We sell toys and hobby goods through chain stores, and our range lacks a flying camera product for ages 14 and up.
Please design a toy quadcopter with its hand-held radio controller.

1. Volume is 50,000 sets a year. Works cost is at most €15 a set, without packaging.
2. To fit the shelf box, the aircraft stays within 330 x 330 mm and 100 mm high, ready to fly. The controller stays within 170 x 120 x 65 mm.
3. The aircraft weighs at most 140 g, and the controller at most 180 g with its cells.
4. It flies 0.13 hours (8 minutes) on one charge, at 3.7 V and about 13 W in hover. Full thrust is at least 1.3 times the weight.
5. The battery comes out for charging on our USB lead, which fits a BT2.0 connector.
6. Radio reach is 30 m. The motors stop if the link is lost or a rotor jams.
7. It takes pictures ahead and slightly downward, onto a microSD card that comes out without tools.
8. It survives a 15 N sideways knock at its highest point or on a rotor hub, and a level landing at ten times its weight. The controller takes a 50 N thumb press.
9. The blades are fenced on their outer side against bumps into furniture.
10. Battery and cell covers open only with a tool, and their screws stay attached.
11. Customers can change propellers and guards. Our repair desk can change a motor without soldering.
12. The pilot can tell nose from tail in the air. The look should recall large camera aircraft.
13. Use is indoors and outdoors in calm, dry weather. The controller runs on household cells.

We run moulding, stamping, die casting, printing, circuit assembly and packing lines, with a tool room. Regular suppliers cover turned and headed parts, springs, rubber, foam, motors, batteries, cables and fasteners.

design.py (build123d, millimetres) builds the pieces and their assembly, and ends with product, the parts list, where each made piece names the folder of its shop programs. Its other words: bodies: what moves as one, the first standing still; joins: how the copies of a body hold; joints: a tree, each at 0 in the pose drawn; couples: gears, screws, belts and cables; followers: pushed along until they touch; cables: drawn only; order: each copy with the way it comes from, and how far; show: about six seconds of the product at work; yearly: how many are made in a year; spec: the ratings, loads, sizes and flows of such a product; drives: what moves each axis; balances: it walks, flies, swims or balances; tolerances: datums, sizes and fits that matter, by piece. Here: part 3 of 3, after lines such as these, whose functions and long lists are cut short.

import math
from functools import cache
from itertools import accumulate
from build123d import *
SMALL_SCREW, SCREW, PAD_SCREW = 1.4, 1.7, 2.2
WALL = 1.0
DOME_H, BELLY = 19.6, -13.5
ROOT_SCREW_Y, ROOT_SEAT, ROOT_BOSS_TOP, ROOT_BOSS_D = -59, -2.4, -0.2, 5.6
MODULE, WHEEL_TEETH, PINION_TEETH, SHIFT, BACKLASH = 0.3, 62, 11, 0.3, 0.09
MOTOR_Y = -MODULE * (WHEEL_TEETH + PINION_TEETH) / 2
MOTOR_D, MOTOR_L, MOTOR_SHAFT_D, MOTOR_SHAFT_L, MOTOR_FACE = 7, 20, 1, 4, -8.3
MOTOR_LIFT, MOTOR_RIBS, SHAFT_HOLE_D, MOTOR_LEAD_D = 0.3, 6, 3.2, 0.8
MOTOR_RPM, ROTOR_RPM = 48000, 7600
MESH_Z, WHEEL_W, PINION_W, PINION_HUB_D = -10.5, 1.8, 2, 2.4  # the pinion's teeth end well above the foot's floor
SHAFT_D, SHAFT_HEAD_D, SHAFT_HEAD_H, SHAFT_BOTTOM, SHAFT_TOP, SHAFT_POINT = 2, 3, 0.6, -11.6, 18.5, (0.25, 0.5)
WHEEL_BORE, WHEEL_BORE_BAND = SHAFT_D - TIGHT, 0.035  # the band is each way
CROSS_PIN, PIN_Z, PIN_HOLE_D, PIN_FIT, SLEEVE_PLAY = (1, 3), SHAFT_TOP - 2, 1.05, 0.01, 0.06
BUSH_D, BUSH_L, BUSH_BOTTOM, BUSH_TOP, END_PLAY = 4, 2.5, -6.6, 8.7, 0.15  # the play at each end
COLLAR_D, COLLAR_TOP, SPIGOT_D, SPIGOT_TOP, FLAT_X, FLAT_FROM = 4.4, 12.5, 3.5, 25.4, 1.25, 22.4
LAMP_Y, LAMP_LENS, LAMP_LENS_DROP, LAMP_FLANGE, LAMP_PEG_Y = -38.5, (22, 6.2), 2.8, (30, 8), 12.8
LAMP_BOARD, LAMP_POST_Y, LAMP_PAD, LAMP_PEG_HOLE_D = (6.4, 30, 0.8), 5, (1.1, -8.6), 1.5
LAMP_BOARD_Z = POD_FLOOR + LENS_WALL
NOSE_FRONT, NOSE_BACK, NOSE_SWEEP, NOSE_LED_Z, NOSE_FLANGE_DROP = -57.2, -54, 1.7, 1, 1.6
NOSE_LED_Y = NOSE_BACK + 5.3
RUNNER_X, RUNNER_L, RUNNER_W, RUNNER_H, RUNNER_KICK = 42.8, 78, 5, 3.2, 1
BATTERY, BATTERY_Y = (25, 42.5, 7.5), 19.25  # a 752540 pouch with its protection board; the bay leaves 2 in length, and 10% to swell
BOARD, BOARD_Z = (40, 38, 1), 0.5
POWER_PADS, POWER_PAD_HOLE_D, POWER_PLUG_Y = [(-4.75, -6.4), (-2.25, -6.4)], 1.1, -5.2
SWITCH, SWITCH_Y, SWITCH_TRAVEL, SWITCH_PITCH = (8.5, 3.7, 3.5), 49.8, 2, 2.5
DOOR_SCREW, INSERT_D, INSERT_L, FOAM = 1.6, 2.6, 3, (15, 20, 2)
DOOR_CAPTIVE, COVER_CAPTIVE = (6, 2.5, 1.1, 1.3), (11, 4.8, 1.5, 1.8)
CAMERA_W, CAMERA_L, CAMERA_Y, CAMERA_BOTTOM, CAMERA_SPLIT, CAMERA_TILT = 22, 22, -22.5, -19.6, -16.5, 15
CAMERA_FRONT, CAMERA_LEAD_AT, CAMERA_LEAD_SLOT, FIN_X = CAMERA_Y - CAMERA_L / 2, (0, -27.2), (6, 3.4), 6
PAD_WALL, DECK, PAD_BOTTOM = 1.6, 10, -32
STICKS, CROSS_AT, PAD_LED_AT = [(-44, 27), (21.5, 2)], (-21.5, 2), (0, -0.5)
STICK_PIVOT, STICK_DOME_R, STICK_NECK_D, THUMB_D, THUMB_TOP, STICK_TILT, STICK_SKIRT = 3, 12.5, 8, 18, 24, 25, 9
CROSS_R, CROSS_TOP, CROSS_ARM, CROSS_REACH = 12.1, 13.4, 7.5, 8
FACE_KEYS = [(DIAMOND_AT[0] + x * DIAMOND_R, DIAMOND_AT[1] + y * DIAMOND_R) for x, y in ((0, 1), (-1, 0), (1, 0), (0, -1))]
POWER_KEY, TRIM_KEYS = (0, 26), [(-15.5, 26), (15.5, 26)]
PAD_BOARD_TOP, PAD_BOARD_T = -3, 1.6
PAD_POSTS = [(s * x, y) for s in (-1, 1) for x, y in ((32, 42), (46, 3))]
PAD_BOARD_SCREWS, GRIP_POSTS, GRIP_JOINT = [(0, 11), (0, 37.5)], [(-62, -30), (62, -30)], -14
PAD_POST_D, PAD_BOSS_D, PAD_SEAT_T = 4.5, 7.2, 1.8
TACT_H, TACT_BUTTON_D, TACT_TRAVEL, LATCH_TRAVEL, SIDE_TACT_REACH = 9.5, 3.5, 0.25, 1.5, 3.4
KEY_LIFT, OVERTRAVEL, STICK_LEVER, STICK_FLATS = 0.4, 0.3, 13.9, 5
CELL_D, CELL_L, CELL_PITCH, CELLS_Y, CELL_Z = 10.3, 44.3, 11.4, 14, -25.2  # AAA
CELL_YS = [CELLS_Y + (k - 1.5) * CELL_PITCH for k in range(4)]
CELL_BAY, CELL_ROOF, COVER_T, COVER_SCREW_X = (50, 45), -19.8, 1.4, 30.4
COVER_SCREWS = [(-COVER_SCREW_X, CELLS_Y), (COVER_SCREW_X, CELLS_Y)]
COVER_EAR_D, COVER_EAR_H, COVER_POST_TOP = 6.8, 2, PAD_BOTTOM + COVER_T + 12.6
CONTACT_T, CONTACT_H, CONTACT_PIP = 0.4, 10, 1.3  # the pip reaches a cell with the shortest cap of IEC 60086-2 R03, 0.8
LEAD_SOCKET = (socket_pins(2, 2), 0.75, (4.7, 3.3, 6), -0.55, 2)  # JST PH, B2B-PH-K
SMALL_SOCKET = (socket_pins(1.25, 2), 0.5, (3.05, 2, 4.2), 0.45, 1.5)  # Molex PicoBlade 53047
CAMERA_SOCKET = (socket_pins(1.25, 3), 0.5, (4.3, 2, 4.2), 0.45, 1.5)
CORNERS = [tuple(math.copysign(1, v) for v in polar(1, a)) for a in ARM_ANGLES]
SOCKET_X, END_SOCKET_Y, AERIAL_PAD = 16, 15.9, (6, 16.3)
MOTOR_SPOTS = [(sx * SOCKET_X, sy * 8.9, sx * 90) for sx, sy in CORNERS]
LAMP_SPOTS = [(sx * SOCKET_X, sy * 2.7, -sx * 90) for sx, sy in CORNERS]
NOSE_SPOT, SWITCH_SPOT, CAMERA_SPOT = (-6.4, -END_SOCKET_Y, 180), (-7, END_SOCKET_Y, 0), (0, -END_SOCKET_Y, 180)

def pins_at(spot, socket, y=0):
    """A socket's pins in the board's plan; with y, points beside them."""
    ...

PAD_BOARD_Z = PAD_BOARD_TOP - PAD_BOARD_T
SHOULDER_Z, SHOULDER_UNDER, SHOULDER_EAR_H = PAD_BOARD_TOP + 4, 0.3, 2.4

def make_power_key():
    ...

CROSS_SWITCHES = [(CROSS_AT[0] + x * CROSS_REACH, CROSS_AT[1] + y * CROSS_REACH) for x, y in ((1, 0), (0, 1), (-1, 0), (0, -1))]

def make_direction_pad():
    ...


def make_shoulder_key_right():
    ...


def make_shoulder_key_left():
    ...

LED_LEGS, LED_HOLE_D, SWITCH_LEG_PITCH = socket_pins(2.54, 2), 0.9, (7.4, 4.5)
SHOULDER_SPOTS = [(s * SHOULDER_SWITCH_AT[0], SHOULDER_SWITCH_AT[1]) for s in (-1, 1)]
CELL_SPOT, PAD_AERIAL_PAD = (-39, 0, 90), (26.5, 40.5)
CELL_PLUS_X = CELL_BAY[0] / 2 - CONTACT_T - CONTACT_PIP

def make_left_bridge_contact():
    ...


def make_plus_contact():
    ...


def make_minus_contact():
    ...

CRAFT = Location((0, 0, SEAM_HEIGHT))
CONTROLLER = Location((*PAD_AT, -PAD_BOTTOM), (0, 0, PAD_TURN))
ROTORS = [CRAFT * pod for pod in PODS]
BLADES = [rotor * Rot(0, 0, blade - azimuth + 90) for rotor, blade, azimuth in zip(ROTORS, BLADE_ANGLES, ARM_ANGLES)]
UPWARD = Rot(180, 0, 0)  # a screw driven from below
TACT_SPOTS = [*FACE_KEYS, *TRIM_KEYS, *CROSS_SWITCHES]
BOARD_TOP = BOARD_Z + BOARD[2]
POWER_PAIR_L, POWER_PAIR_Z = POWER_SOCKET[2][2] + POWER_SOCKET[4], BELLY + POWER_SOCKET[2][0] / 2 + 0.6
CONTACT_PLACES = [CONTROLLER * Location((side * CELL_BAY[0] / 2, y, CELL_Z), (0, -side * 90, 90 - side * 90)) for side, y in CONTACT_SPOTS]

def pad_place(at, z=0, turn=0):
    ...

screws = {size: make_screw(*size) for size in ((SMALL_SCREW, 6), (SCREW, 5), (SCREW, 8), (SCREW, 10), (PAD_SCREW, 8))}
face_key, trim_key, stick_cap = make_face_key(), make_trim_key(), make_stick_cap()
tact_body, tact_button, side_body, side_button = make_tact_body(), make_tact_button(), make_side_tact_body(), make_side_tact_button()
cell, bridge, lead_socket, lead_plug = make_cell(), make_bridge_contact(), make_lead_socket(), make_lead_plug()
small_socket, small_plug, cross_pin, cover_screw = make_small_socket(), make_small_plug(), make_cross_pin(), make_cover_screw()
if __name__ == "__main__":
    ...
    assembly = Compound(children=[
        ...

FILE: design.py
        *[pad_place(at, SHOULDER_Z) * Rot(-90, 0, 0) * side_button for at in SHOULDER_SPOTS],  # Side switch button
        *[pad_place(at) * face_key for at in FACE_KEYS],  # Face key
        *[pad_place(at) * trim_key for at in TRIM_KEYS],  # Trim key
        pad_place(POWER_KEY) * make_power_key(),  # Power key-1
        pad_place(CROSS_AT) * make_direction_pad(),  # Direction pad-1
        CONTROLLER * make_shoulder_key_left(),  # Left shoulder key-1
        CONTROLLER * make_shoulder_key_right(),  # Right shoulder key-1
        *[CONTROLLER * Location((s * (CELL_PLUS_X - CELL_L), y, CELL_Z), (0, s * 90, 0)) * cell for s, y in zip((-1, 1, -1, 1), CELL_YS)],  # AAA cell
        *[place * bridge for place in CONTACT_PLACES[:2]],  # Bridge contact
        CONTACT_PLACES[2] * make_left_bridge_contact(),  # Left bridge contact-1
        CONTACT_PLACES[3] * make_plus_contact(),  # Plus contact-1
        CONTACT_PLACES[4] * make_minus_contact(),  # Minus contact-1
        *[pad_place(at, PAD_BOARD_Z) * UPWARD * screws[PAD_SCREW, 8] for at in PAD_BOARD_SCREWS],  # Controller screw
        *[pad_place(at, PAD_BOARD_Z - PAD_SEAT_T) * UPWARD * screws[PAD_SCREW, 8] for at in PAD_POSTS],  # Controller screw
        *[pad_place(at, GRIP_JOINT - PAD_SEAT_T) * UPWARD * screws[PAD_SCREW, 8] for at in GRIP_POSTS],  # Controller screw
        *[pad_place(at, PAD_BOTTOM + COVER_EAR_H) * UPWARD * cover_screw for at in COVER_SCREWS],  # Cover screw
    ])


# ---- The product
def point(place, *at):
    return [round(v, 3) for v in (place * Pos(*at)).position]


def way(place, *direction):
    return [round(v, 5) for v in ((place * Pos(*direction)).position - place.position).normalized()]


def copies(name, count, first=1):
    return [f"{name}-{k}" for k in range(first, first + count)]


def made(folder, material, finish, **more):
    return {"folder": folder, "material": material, "finish": finish, **more}


def bought(name, material, finish, grams, **more):
    return {"bought": name, "material": material, "finish": finish, "grams": grams, **more}


def captive_thread(d, pitch, sizes):
    return [{"male": True, "d": d, "pitch": pitch, "from": [0, 0, sizes[1] - sizes[0]], "to": [0, 0, -sizes[0]]}]


def wire(d, colour, *stations):
    return {"d": d, "finish": f"{colour} plastic", "through": [["controller" if place is CONTROLLER else "frame", point(place, *at), way(place, *heading)] for place, at, heading in stations]}


def put(names, direction=None, travel=30):
    return {"put": names, "from": direction, "travel": travel} if direction else {"put": names}


UP, DOWN = [0, 0, 1], [0, 0, -1]
BLACK, GLOSS, ORANGE = "#23262b plastic", "#141416 plastic", "#f26a1b plastic"
MOTOR, REVERSE_MOTOR = (f"coreless motor {MOTOR_D} x {MOTOR_L}, shaft {MOTOR_SHAFT_D} x {MOTOR_SHAFT_L}, 3.7 V, {MOTOR_RPM} rpm, 1.5 A, {hand}"
                        for hand in ("clockwise at its shaft, red (pin 1) and blue leads", "anticlockwise at its shaft, white (pin 1) and black leads"))
CAMERA = "camera module 0.7 MP with lens, recorder and push-push microSD socket, 3.7 V 0.15 A"
SLIDE_SWITCH = "slide switch SPDT, 8.5 x 3.7, 2 mm travel, lever 4, 0.5 A"
STICK = "two-axis stick unit 16 x 16, two 10k potentiometers, sprung to centre, 25 degrees"
THROTTLE = "two-axis throttle stick unit 16 x 16, two 10k potentiometers, 25 degrees, the yoke unsprung and held by a friction leaf, the lever sprung to centre"
TACT = "tactile switch 6 x 6 x 9.5, surface mount, 1.6 N"
SIDE_TACT = "tactile switch 6 x 6, right angle, through-hole with a bracket on two legs, 1.6 N"
LATCH = "self-locking push switch 5.8 x 5.8, surface mount, 0.1 A"
RATIO = WHEEL_TEETH / PINION_TEETH

PIECES = {
    "Lower shell": made("lower_shell", "ABS", BLACK),
    "Upper shell": made("upper_shell", "ABS", BLACK),
    "Nose lens": made("nose_lens", "PC", "clear"),
    "Mast": made("mast", "ABS", BLACK),
    "Mast cap": made("mast_cap", "ABS", BLACK),
    "Leg": made("leg", "PP", BLACK),
    "Carrier": made("carrier", "acetal (POM)", BLACK),
    "Pinion": made("pinion", "PA6", "white plastic"),
    "Gear wheel": made("wheel", "acetal (POM)", "white plastic"),
    "Rotor shaft": made("rotor_shaft", "stainless steel 304", "steel"),
    "Shaft sleeve": made("sleeve", "PA6", "#a4a6aa plastic"),
    "Propeller A": made("propeller_cw", "PP", BLACK),
    "Propeller B": made("propeller_ccw", "PP", BLACK),
    "Guard": made("guard", "PP", BLACK),
    "Foot": made("foot", "PP", BLACK),
    "Lamp lens": made("lamp_lens", "PC", "clear"),
    "Blue lamp board": made("lamp_board_blue", "FR4", "white plastic"),
    "Green lamp board": made("lamp_board_green", "FR4", "white plastic"),
    "Flight board": made("flight_board", "FR4", "red plastic"),
    "Battery door": made("battery_door", "ABS", BLACK),
    "Camera tub": made("camera_tub", "ABS", BLACK),
    "Camera lid": made("camera_lid", "ABS", BLACK),
    "Controller top": made("pad_top", "ABS", GLOSS),
    "Controller bottom": made("pad_bottom", "ABS", GLOSS),
    "Cell cover": made("cell_cover", "ABS", GLOSS),
    "Controller board": made("pad_board", "FR4", "green plastic"),
    "Stick cap": made("stick_cap", "ABS", GLOSS),
    "Face key": made("face_key", "ABS", ORANGE),
    "Trim key": made("trim_key", "ABS", ORANGE),
    "Power key": made("power_key", "ABS", ORANGE),
    "Direction pad": made("direction_pad", "ABS", ORANGE),
    "Left shoulder key": made("shoulder_key_left", "ABS", GLOSS),
    "Right shoulder key": made("shoulder_key_right", "ABS", GLOSS),
    "Motor can": bought(MOTOR, "steel, nickel plated", "nickel", 3.31),
    "Motor shaft": bought(MOTOR, "stainless steel", "steel", 0.18),
    "Reverse motor can": bought(REVERSE_MOTOR, "steel, nickel plated", "nickel", 3.31),
    "Reverse motor shaft": bought(REVERSE_MOTOR, "stainless steel", "steel", 0.18),
    "Cross pin": {"bought": f"ISO2338 {CROSS_PIN[0]}x{CROSS_PIN[1]}"},
    "Bush": bought(f"sintered bronze bush {SHAFT_D} x {BUSH_D} x {BUSH_L}", "sintered bronze", "bronze", 0.15),
    "Battery": bought("lithium polymer pouch cell 752540, 3.7 V, 0.5 Ah, 25 C, 42.5 long with a protection board that trips at 10 A, with leads", "cell in aluminium foil", "aluminium", 14),
    "Battery pad": bought("self-adhesive foam pad 15 x 20 x 2", "foam", "black foam", 0.06),
    "Battery socket": bought("keyed 2-pin in-line battery socket BT2.0, 9 A, on flying leads", "PA6", "white plastic", 0.3),
    "Battery plug": bought("keyed 2-pin battery plug BT2.0, 9 A", "PA6", "white plastic", 0.25),
    "Camera socket": bought("keyed 3-pin socket Molex PicoBlade 53047-0310, through-hole, pitch 1.25, 1 A", "PA6", "white plastic", 0.07),
    "Camera plug": bought("keyed 3-pin plug Molex PicoBlade 51021-0300, pitch 1.25, 1 A", "PA6", "white plastic", 0.05),
    "Lead socket": bought("keyed 2-pin socket JST B2B-PH-K, through-hole, pitch 2, 2 A", "PA6", "white plastic", 0.12),
    "Lead plug": bought("keyed 2-pin plug JST PHR-2, pitch 2, 2 A", "PA6", "white plastic", 0.1),
    "Small socket": bought("keyed 2-pin socket Molex PicoBlade 53047-0210, through-hole, pitch 1.25, 1 A", "PA6", "white plastic", 0.05),
    "Small plug": bought("keyed 2-pin plug Molex PicoBlade 51021-0200, pitch 1.25, 1 A", "PA6", "white plastic", 0.04),
    "Slide switch body": bought(SLIDE_SWITCH, "zinc steel", "zinc steel", 0.25),
    "Slide switch lever": bought(SLIDE_SWITCH, "pom", "black plastic", 0.04),
    "Nose LED": bought("LED 3 mm white, 3 V 20 mA", "epoxy", "clear", 0.1),
    "Camera module": bought(CAMERA, "FR4", "black plastic", 1.6),
    "Camera lens": bought(CAMERA, "glass", "#8a80c8 plastic", 0.02),
    "Memory card": bought("microSD card 2 GB", "plastic", "black plastic", 0.25),
    "Small screw": {"bought": "TAPPING 1.4x6"},
    "Short screw": {"bought": "TAPPING 1.7x5"},
    "Pod screw": {"bought": "TAPPING 1.7x8"},
    "Long screw": {"bought": "TAPPING 1.7x10", "finish": "blackened steel"},
    "Door screw": bought(f"captive pan-head screw M{DOOR_SCREW} x {DOOR_CAPTIVE[0]}, neck {DOOR_CAPTIVE[2]}, thread {DOOR_CAPTIVE[1]} long with a nylon locking patch", "steel", "blackened steel", 0.12,
                         threads=captive_thread(DOOR_SCREW, 0.35, DOOR_CAPTIVE)),
    "Cover screw": bought(f"captive pan-head tapping screw {PAD_SCREW} x {COVER_CAPTIVE[0]}, neck {COVER_CAPTIVE[2]}, thread {COVER_CAPTIVE[1]} long", "steel", "zinc steel", 0.35,
                          threads=captive_thread(PAD_SCREW, -1, COVER_CAPTIVE)),
    "Door insert": {"bought": f"INSERT M{DOOR_SCREW}x{INSERT_L}"},
    "Controller screw": {"bought": "TAPPING 2.2x8"},
    "Red LED": bought("LED 3 mm red, 2 V 20 mA, long leads", "epoxy", "red plastic", 0.15),
    "Throttle unit": bought(THROTTLE, "zinc steel", "zinc steel", 3.6),
    "Throttle yoke": bought(THROTTLE, "pom", "white plastic", 0.2),
    "Throttle lever": bought(THROTTLE, "pom", "black plastic", 0.4),
    "Stick unit": bought(STICK, "zinc steel", "zinc steel", 3.6),
    "Stick yoke": bought(STICK, "pom", "white plastic", 0.2),
    "Stick lever": bought(STICK, "pom", "black plastic", 0.4),

    "Tact switch": bought(TACT, "pa6", "black plastic", 0.25),
    "Tact button": bought(TACT, "pom", "grey plastic", 0.09),
    "Power switch": bought(LATCH, "pa6", "white plastic", 0.35),
    "Power switch button": bought(LATCH, "pom", "blue plastic", 0.06),
    "Side switch": bought(SIDE_TACT, "pa6", "black plastic", 0.35),
    "Side switch button": bought(SIDE_TACT, "pom", "grey plastic", 0.03),
    "AAA cell": {"bought": "CELL AAA", "grams": 11.5},
    "Bridge contact": bought("AAA battery contact with a lance, spring and pip on one plate, right hand", "spring steel, nickel plated", "nickel", 0.9, flexible=True),
    "Left bridge contact": bought("AAA battery contact with a lance, spring and pip on one plate, left hand", "spring steel, nickel plated", "nickel", 0.9, flexible=True),
    "Plus contact": bought("AAA battery contact with a lance, plus plate", "spring steel, nickel plated", "nickel", 0.35),
    "Minus contact": bought("AAA battery contact with a lance, minus spring", "spring steel, nickel plated", "nickel", 0.5, flexible=True),
}

bodies, joins, joints, couples, drives, followers, order = {"frame": ["Lower shell-1"]}, [], [], [], [], [], []
PROPELLERS = ["Propeller A-1", "Propeller B-1", "Propeller A-2", "Propeller B-2"]
FLIGHT_SOCKETS = [*copies("Lead socket", 4), *copies("Small socket", 6), "Camera socket-1"]
LAMP_BOARDS = [*copies("Blue lamp board", 2), *copies("Green lamp board", 2)]
MOTORS = [(f"{name} can-{k}", f"{name} shaft-{k}") for k in (1, 2) for name in ("Motor", "Reverse motor")]
for k, (rotor, propeller, (can_copy, shaft_copy)) in enumerate(zip(ROTORS, PROPELLERS, MOTORS), 1):
    bodies[f"rotor {k}"] = [f"Rotor shaft-{k}", f"Gear wheel-{k}", f"Shaft sleeve-{k}", f"Cross pin-{k}", propeller, f"Small screw-{k}"]
    bodies[f"motor {k}"] = [shaft_copy, f"Pinion-{k}"]
    joins += [[a, b, "press"] for a, b in ((f"Bush-{k}", f"Carrier-{k}"), (f"Bush-{k + 4}", f"Carrier-{k}"), (can_copy, f"Carrier-{k}"), (f"Pinion-{k}", shaft_copy),
                                           (f"Gear wheel-{k}", f"Rotor shaft-{k}"), (f"Cross pin-{k}", f"Shaft sleeve-{k}"))]
    joints += [{"name": f"rotor {k}", "type": "hinge", "on": "frame", "moves": f"rotor {k}", "at": point(rotor, 0, 0, 0), "axis": UP},
               {"name": f"motor {k}", "type": "hinge", "on": "frame", "moves": f"motor {k}", "at": point(rotor, 0, MOTOR_Y, 0), "axis": UP}]
    couples.append({"follows": f"motor {k}", "drive": f"rotor {k}", "ratio": -RATIO, "between": [f"Pinion-{k}", f"Gear wheel-{k}"]})
    # The motor gives 0.7 mN m at 1 A for good, 1 mN m at 1.5 A and 1.2 at the board's limit of 1.8 A, through a stage of 90%. Hover takes 3.3 mN m at 5000 rpm;
    # at full throttle the blades hold it to 6200 rpm and 46 g of thrust, and it runs up to its top speed only when they are unloaded.
    drives.append({"joint": f"rotor {k}", "by": [can_copy, shaft_copy], "rated": 0.0035, "peak": 0.005, "speed": ROTOR_RPM * 6})
    order += [{"group": f"wheel {k}", "steps": [put([f"Rotor shaft-{k}"]), put([f"Gear wheel-{k}"], UP)]},
              {"group": f"motor {k}", "steps": [put([can_copy, shaft_copy]), put([f"Pinion-{k}"], DOWN, 8)]},
              {"group": f"drive {k}", "steps": [put([f"Carrier-{k}"]), put([f"Bush-{k}"], DOWN, 8), put([f"Bush-{k + 4}"], UP, 8), put([f"@motor {k}"], UP),
                                                put([f"@wheel {k}"], DOWN), put([f"Shaft sleeve-{k}"], UP, 12), put([f"Cross pin-{k}"], way(BLADES[k - 1], 1, 0, 0), 5)]}]

bodies["switch"] = ["Slide switch lever-1"]
joints.append({"name": "switch", "type": "slide", "on": "frame", "moves": "switch", "at": point(CRAFT, 0, SWITCH_Y + 3, 0), "axis": [1, 0, 0], "range": [0, SWITCH_TRAVEL]})

SWITCHES = [*copies("Tact switch", 10), "Power switch-1", *copies("Side switch", 2)]
BUTTONS = [*copies("Tact button", 10), "Power switch button-1", *copies("Side switch button", 2)]
CONTACTS = [*copies("Bridge contact", 2), "Left bridge contact-1", "Plus contact-1", "Minus contact-1"]
bodies["controller"] = ["Controller bottom-1", "Controller top-1", "Cell cover-1", "Controller board-1", "Red LED-1", "Lead socket-5", "Lead plug-5", *SWITCHES, *CONTACTS,
                        "Throttle unit-1", "Stick unit-1", *copies("AAA cell", 4), *copies("Controller screw", 8), *copies("Cover screw", 2)]
joints.append({"name": "controller", "type": "slide", "on": "frame", "moves": "controller", "at": point(CONTROLLER, 0, 0, 0), "axis": UP, "range": [0, 100], "loose": True})
STICK_UNITS = [[f"{name} {part}-1" for part in ("unit", "yoke", "lever")] for name in ("Throttle", "Stick")]
for k, (names, at, (unit, yoke, lever)) in enumerate(zip((("throttle", "yaw"), ("pitch", "roll")), STICKS, STICK_UNITS), 1):
    bodies[names[0]], bodies[names[1]] = [yoke], [lever, f"Stick cap-{k}"]
    joins += [[f"Stick cap-{k}", lever, "press"], [unit, "Controller board-1", "solder"]]
    # The throttle stays where it is put, with zero at its near end; the units' own springs centre the other three axes. holds_by names the parts between which leaf or spring acts
    for name, on, axis, pair in zip(names, ("controller", names[0]), ((-1, 0, 0), (0, 1, 0)), ([yoke, unit], [lever, yoke])):
        joints.append({"name": name, "type": "hinge", "on": on, "moves": name, "at": point(CONTROLLER, *at, STICK_PIVOT), "axis": way(CONTROLLER, *axis),
                       "range": [-STICK_TILT, STICK_TILT], "holds_by": pair})
KEYS = [*zip(("top key", "left key", "right key", "bottom key", "left trim", "right trim"), [*copies("Face key", 4), *copies("Trim key", 2)], copies("Tact button", 6), TACT_SPOTS),
        ("power key", "Power key-1", "Power switch button-1", POWER_KEY),
        *zip(("left shoulder", "right shoulder"), ("Left shoulder key-1", "Right shoulder key-1"), copies("Side switch button", 2), SHOULDER_SPOTS)]
for name, cap, button, at in KEYS:
    slide = {"type": "slide", "on": "controller", "at": point(CONTROLLER, *at, SHOULDER_Z), "axis": way(CONTROLLER, 0, -1, 0) if "shoulder" in name else DOWN}
    travel, switch = LATCH_TRAVEL if "power" in name else TACT_TRAVEL, f"{name} switch"
    bodies[name], bodies[switch] = [cap], [button]
    joints += [{"name": name, "moves": name, "range": [-KEY_LIFT, travel], **slide}, {"name": switch, "moves": switch, "range": [0, travel], **slide}]
    followers.append({"joint": switch, "between": [button, cap], "toward": -1})
bodies["direction pad"] = ["Direction pad-1"]
CROSS_TILT = round(math.degrees(TACT_TRAVEL / CROSS_REACH), 1)
# The pad rocks and sinks a little on its four switches
joints.append({"name": "direction pad", "type": "ball", "on": "controller", "moves": "direction pad", "at": point(CONTROLLER, *CROSS_AT, PAD_BOARD_TOP), "axis": UP,
               "range": {"tilt": [-CROSS_TILT, CROSS_TILT], "lean": [-CROSS_TILT, CROSS_TILT], "turn": [-2.4, 2.4]}})
for name, button, at in zip(("pad east", "pad north", "pad west", "pad south"), copies("Tact button", 4, 7), CROSS_SWITCHES):
    bodies[name] = [button]
    joints.append({"name": name, "type": "slide", "on": "controller", "moves": name, "at": point(CONTROLLER, *at, 0), "axis": DOWN, "range": [0, TACT_TRAVEL]})
    followers.append({"joint": name, "between": [button, "Direction pad-1"], "toward": -1})

joins += [["Door insert-1", "Lower shell-1", "press"], ["Memory card-1", "Camera module-1", "press"], ["Battery pad-1", "Lower shell-1", "glue"],
          ["Mast cap-1", "Mast-1", "glue"], ["Battery socket-1", "Battery door-1", "rests"],
          *([name, "Lower shell-1", "snap"] for name in copies("Leg", 2)),
          *([name, "Controller bottom-1", "snap"] for name in CONTACTS),
          *([name, "Flight board-1", "solder"] for name in FLIGHT_SOCKETS),
          *([name.replace("socket", "plug"), name, "press"] for name in (*FLIGHT_SOCKETS, "Battery socket-1", "Lead socket-5")),
          *([name, "Controller board-1", "solder"] for name in (*SWITCHES, "Red LED-1", "Lead socket-5"))]

order += [
    {"group": "top", "steps": [put(["Upper shell-1"]), put(["Mast-1"], UP, 12), put(["Pod screw-5"], DOWN, 45), put(["Mast cap-1"], UP, 10)]},
    {"group": "nose", "steps": [put(["Nose lens-1"]), put(["Nose LED-1"], [0, 1, 0], 10)]},
    {"group": "flight board", "steps": [put(["Flight board-1"]), put(FLIGHT_SOCKETS, UP, 10)]},
    {"group": "camera", "steps": [put(["Camera tub-1"]), put(["Camera module-1", "Camera lens-1"], UP, 10), put(["Camera lid-1"], UP, 10), put(["Memory card-1"], [0, 1, 0], 20)]},
    {"group": "battery plugs", "steps": [put(["Battery socket-1"]), put(["Battery plug-1"], [1, 0, 0], 10)]},
    {"group": "controller board", "steps": [
        put(["Controller board-1"]), *(put(list(pair), UP, 12) for pair in zip(SWITCHES, BUTTONS)), put(["Red LED-1"], UP, 20), put(["Lead socket-5"], DOWN, 10),
        *(put(unit, UP, 12) for unit in STICK_UNITS), put(copies("Stick cap", 2), UP, 20)]},
    {"group": "controller back", "steps": [put(["Controller bottom-1"]), put(CONTACTS, DOWN, 15)]},
    {"group": "controller", "steps": [
        put(["Controller top-1"]), put([*(cap for _, cap, _, _ in KEYS), "Direction pad-1"], DOWN, 45), put(["@controller board"], DOWN, 55), put(copies("Controller screw", 2), DOWN), put(["Lead plug-5"], DOWN, 10), put(["@controller back"], DOWN, 40),
        put(copies("Controller screw", 6, 3), DOWN, 45), put(copies("AAA cell", 4), DOWN, 15), put(["Cell cover-1"], DOWN, 10), put(copies("Cover screw", 2), DOWN, 15)]},
    # The camera goes on first, and its plug up through the belly, so that every lead is plugged from above while the hull is open.
    put(["Lower shell-1"]), put(["Door insert-1", "Battery pad-1"], DOWN, 15), put(["@camera"], DOWN, 15), put(copies("Long screw", 2, 5), DOWN, 15),
    put(copies("Lamp lens", 4), UP, 15), put(LAMP_BOARDS, UP, 15), put(["@nose"], UP, 15), put(["Slide switch body-1", "Slide switch lever-1"], UP, 15),
    *(put([f"@drive {k}"], UP) for k in range(1, 5)), put(["@flight board"], UP, 15), put(copies("Short screw", 4, 5), UP, 15), put([name.replace("socket", "plug") for name in FLIGHT_SOCKETS], UP, 10),
    put(["@top"], UP, 40), put(copies("Short screw", 4), DOWN, 15), put(copies("Foot", 4), DOWN, 15), put([*copies("Pod screw", 4), *copies("Long screw", 4)], DOWN),
    put(copies("Guard", 4), UP), put(copies("Small screw", 4, 5), UP), put(PROPELLERS, UP, 20), put(copies("Small screw", 4), UP, 12),
    put(copies("Leg", 2), DOWN, 15), put(["@battery plugs"], DOWN, 20), put(["Battery-1"], DOWN, 15),
    {"put": ["Battery door-1"], "path": [[0, 1.6, 0], [0, 0, -12]]}, put(["Door screw-1"], DOWN, 12), put(["@controller"], UP, 60),
]

# Aircraft supply: the 3.7 V 0.5 Ah cell, whose protection trips at 10 A, by 1.4 mm leads and a 9 A in-line plug to the flight board's planes; 3.4 A in hover, 6.3 A at full throttle, 7.5 A at most.
#   The cell is unplugged outside the craft, and charged by the USB charging lead that lies loose in the box
#   Motors 1 to 4: one 3.3 x 3.3 MOSFET of 60 A, a 3 A flywheel diode and a 20 milliohm shunt each, a pair of 0.8 mm leads along each arm to a 2 A plug.
#   A stalled motor (0.67 ohm) would take 5.5 A. The controller chip reads each shunt in every pulse and shortens the pulses to 1.8 A;
#   a motor that stays at that limit for half a second counts as jammed, and all four stop until the throttle has been at zero.
#   Arm lamps (4 x 25 mA) and nose lamp (10 mA): one MOSFET for all, a pair of 0.6 mm leads and a 1 A plug each.
#   Camera, 0.15 A: supply, ground and trigger through the 3-pin plug.
#   3.0 V rail, 40 mA: the board's regulator feeds controller chip, six-axis sensor and radio. A 0.5 A resettable fuse and the 0.5 A tail switch feed it, the lamps and the camera, 0.3 A in all;
#   the motors' current doesn't pass the switch, and when it is off all gates are pulled low.
#   No brakes, encoders, fans or stop button: zero throttle, a jam or a lost link stops the motors, and they start only from zero throttle.
# Controller supply: four AAA cells, 6 V, 30 mA, by two leads and a plug from the end contacts through a diode, a 0.2 A resettable fuse and the power key
#   to a 3.3 V regulator; sticks, keys, lamp and buzzer are on its board.
# The two white wires with a free end are quarter-wave aerials.
def lead_ends(spot, socket):
    """Where the leads leave a plug on the flight board."""
    return [(x, y, BOARD_TOP + socket[2][2] + socket[4]) for x, y in pins_at(spot, socket, socket[3])]


def into_plug(end, heading, radius):
    """The last bend of a lead that comes level, and goes down into its plug."""
    (x, y, z), along = end, Vector(heading).normalized()
    return (CRAFT, (x - radius * along.X, y - radius * along.Y, z + radius), tuple(along)), (CRAFT, end, DOWN)


cables, motor_cap, motor_bend, lamp_top = [], MOTOR_FACE + MOTOR_L - 0.4, 3 * MOTOR_LEAD_D, LAMP_BOARD_Z + LAMP_BOARD[2]
for k, (rotor, (sx, sy)) in enumerate(zip(ROTORS, CORNERS)):
    exit_y = MOTOR_Y - 0.4
    for side, colour, end in zip((1, -1), (("red", "blue"), ("white", "black"))[k % 2], lead_ends(MOTOR_SPOTS[k], LEAD_SOCKET)):
        cables.append(wire(MOTOR_LEAD_D, colour, (rotor, (side * 1.2, exit_y, motor_cap), UP), (rotor, (side * 1.2, exit_y - motor_bend, motor_cap + motor_bend), (0, -1, 0)),
                           (rotor, (side * 1.2, exit_y - 2 * motor_bend, motor_cap), DOWN), (rotor, (side * 1.4, exit_y - 2 * motor_bend, 3.4), DOWN), (rotor, (side * 3.3, -19.6, -0.5), (side * 0.2, -1, -0.1)),
                           (rotor, (side * 3.2, -28, -1), (0, -1, 0)), (rotor, (side * 3.25, ROOT_SCREW_Y, -1), (0, -1, 0)), (rotor, (side * 3, -72, 0.5), (0, -1, 0.4)),
                           *into_plug(end, (0, -sy, 0), motor_bend + 0.4 * (1 + side))))
    for side, colour, end in zip((-1, 1), ("yellow", "grey"), lead_ends(LAMP_SPOTS[k], SMALL_SOCKET)):
        cables.append(wire(0.6, colour, (rotor, (side * LAMP_PAD[0], LAMP_Y + LAMP_PAD[1], lamp_top), (0, -1, 0.5)), (rotor, (side * 2.6, LAMP_Y + LAMP_PAD[1] - 5, lamp_top + 1.4), (side * 0.4, -1, 0)),
                           (rotor, (side * 3.9, ROOT_SCREW_Y, -0.6), (0, -1, 0)), (rotor, (side * 3.9, -68, -0.6), (0, -1, 0)),
                           (CRAFT, (sx * (22.4 + 0.4 * side), sy * 10, 4), (0, -sy, 0.6)), *into_plug(end, (-sx, 0, 0), 2)))
for colour, (leg_x, _), end in zip(("red", "black"), LED_LEGS[::-1], lead_ends(NOSE_SPOT, SMALL_SOCKET)):
    cables.append(wire(0.6, colour, (CRAFT, (leg_x, NOSE_LED_Y + 4, NOSE_LED_Z), (0, 1, 0)), *into_plug(end, (0, 1, 0), 3)))
# The tail switch is on with its lever toward +x, where it joins the middle pin to the one on that side.
for colour, pin_x, end in zip(("red", "orange"), (0, SWITCH_PITCH), lead_ends(SWITCH_SPOT, SMALL_SOCKET)):
    cables.append(wire(0.6, colour, (CRAFT, (pin_x, SWITCH_Y - 3.2, 0), (0, -1, 0)), *into_plug(end, (0, -1, 0), 3)))
# The socket's 50 mm leads and the cell's 40 mm ones lie in loops ahead of the bay, so that both halves come well out of the hatch.
for colour, side, (x, y) in zip(("red", "black"), (1, -1), POWER_PADS):
    end_x, z = POWER_PAIR_L / 2, POWER_PAIR_Z + side
    cables.append(wire(1.4, colour, (CRAFT, (x, y, BOARD_Z), DOWN), (CRAFT, (x, y - 4.5, BOARD_Z - 4.5), (0, -1, 0)), (CRAFT, (x, -19 + side, BOARD_Z - 4.5), (0, -1, 0)),
                       (CRAFT, (-8.6, -24.5 + 1.6 * side, BOARD_Z - 4.5), (-1, 0, 0)), (CRAFT, (-12.2, -15, z + 2), (0.1, 1, -0.4)), (CRAFT, (-end_x - 4.4, POWER_PLUG_Y - 4.4, z), (0, 1, 0)),
                       (CRAFT, (-end_x, POWER_PLUG_Y, z), (1, 0, 0))))
    cables.append(wire(1.4, colour, (CRAFT, (2 - 0.8 * side, BATTERY_Y - BATTERY[1] / 2, BELLY + BATTERY[2] - 0.75), (0, -1, 0)), (CRAFT, (2 - 0.8 * side, -12.5, BELLY + BATTERY[2] - 0.75), (0, -1, 0)),
                       (CRAFT, (6.6, -17.4 - 0.7 * side, z + 2), (1, 0, -0.3)), (CRAFT, (end_x + 4.4, POWER_PLUG_Y - 4.4, z), (0, 1, 0)), (CRAFT, (end_x, POWER_PLUG_Y, z), (-1, 0, 0))))
for colour, end in zip(("red", "black", "yellow"), lead_ends(CAMERA_SPOT, CAMERA_SOCKET)):
    x, y = CAMERA_LEAD_AT[0] + end[0] - CAMERA_SPOT[0], CAMERA_LEAD_AT[1]
    cables.append(wire(0.6, colour, (CRAFT, (x, y, CAMERA_BOTTOM + WALL + 2.3), UP), (CRAFT, (x, y, end[2]), UP), *into_plug(end, (0, 1, 0), 4)))
cables.append(wire(0.6, "white", (CRAFT, (*AERIAL_PAD, BOARD_TOP), UP), (CRAFT, (AERIAL_PAD[0], AERIAL_PAD[1] + 5, BOARD_TOP + 5), (0, 1, 0)), (CRAFT, (AERIAL_PAD[0], AERIAL_PAD[1] + 28, BOARD_TOP + 3), (0, 1, 0))))
# The cells' leads lie in a loop over the bay, so that the shells open far enough to reach their plug.
for colour, y, at, side in zip(("red", "black"), CELL_YS[::3], pins_at(CELL_SPOT, LEAD_SOCKET, LEAD_SOCKET[3])[::-1], (-1, 1)):
    x, back, level = 1 - CELL_BAY[0] / 2, CELLS_Y + side * 5 - 4, CELL_ROOF + 4.4
    cables.append(wire(0.8, colour, (CONTROLLER, (x, y, CELL_Z + CONTACT_H / 2), UP), (CONTROLLER, (x, y, CELL_ROOF + 1.6), UP), (CONTROLLER, (x + 4, y, level), (1, 0, 0)),
                       (CONTROLLER, (x + 16, (y + back) / 2, level), (0, -side, 0)), (CONTROLLER, (x + 4, back, level), (-1, 0, 0)),
                       (CONTROLLER, (at[0] + 3.5, at[1] + 1.5, level), (-1, -0.7, 0)), (CONTROLLER, (*at, PAD_BOARD_Z - LEAD_SOCKET[2][2] - LEAD_SOCKET[4]), UP)))
cables.append(wire(0.8, "white", (CONTROLLER, (*PAD_AERIAL_PAD, PAD_BOARD_Z), DOWN), (CONTROLLER, (PAD_AERIAL_PAD[0] - 5, PAD_AERIAL_PAD[1] - 1, -10), (-1, -0.2, 0)),
                   (CONTROLLER, (PAD_AERIAL_PAD[0] - 28, PAD_AERIAL_PAD[1] - 2, -10), (-1, 0, 0))))


def spin(turns):
    return {f"rotor {k}": 360 * turns * (-1) ** k for k in range(1, 5)}


product = {
    "name": "Drone toy quadcopter with controller",
    "yearly": 50000,
    "pieces": PIECES,
    "bodies": bodies,
    "joins": joins,
    "joints": joints,
    "couples": couples,
    "followers": followers,
    "drives": drives,
    "balances": True,
    "cables": cables,
    "order": order,
    "tolerances": {"Gear wheel": {"features": [{"at": [0, 0, MESH_Z], "d": WHEEL_BORE, "size": [-WHEEL_BORE_BAND, WHEEL_BORE_BAND]}]}},
    "show": [{"move": {"throttle": -STICK_TILT, "switch": SWITCH_TRAVEL, "power key": LATCH_TRAVEL}, "seconds": 0.6}, {"light": True, "seconds": 0.4},
             {"move": {"throttle": STICK_TILT, **spin(1)}, "seconds": 1.2},
             {"move": {"pitch": 20, **spin(5)}, "seconds": 1.4, "steady": True},
             {"move": {"pitch": 0, "roll": 20, "yaw": 15, **spin(9)}, "seconds": 1.4, "steady": True},
             {"move": {"throttle": -STICK_TILT, "roll": 0, "yaw": 0, **spin(10)}, "seconds": 1.2}],
    "spec": {"grams": 262, "volts": 3.7, "watts": 13, "run_hours": 0.13,
             # A knock of 15 N on the mast and on a rotor's hub, a landing at ten times its weight, and a thumb's hard press.
             "loads": [{"on": "Mast cap-1", "newtons": 15, "way": [1, 0, 0]}, {"on": "Shaft sleeve-1", "newtons": 15, "way": [1, 0, 0], "at": point(ROTORS[0], 0, 0, SPIGOT_TOP)},
                       {"on": "Leg-1", "newtons": 6, "way": UP, "at": [RUNNER_X, 0, 0]}, {"on": "Controller top-1", "newtons": 50, "way": DOWN, "at": point(CONTROLLER, 0, 12, DECK)}]},
}
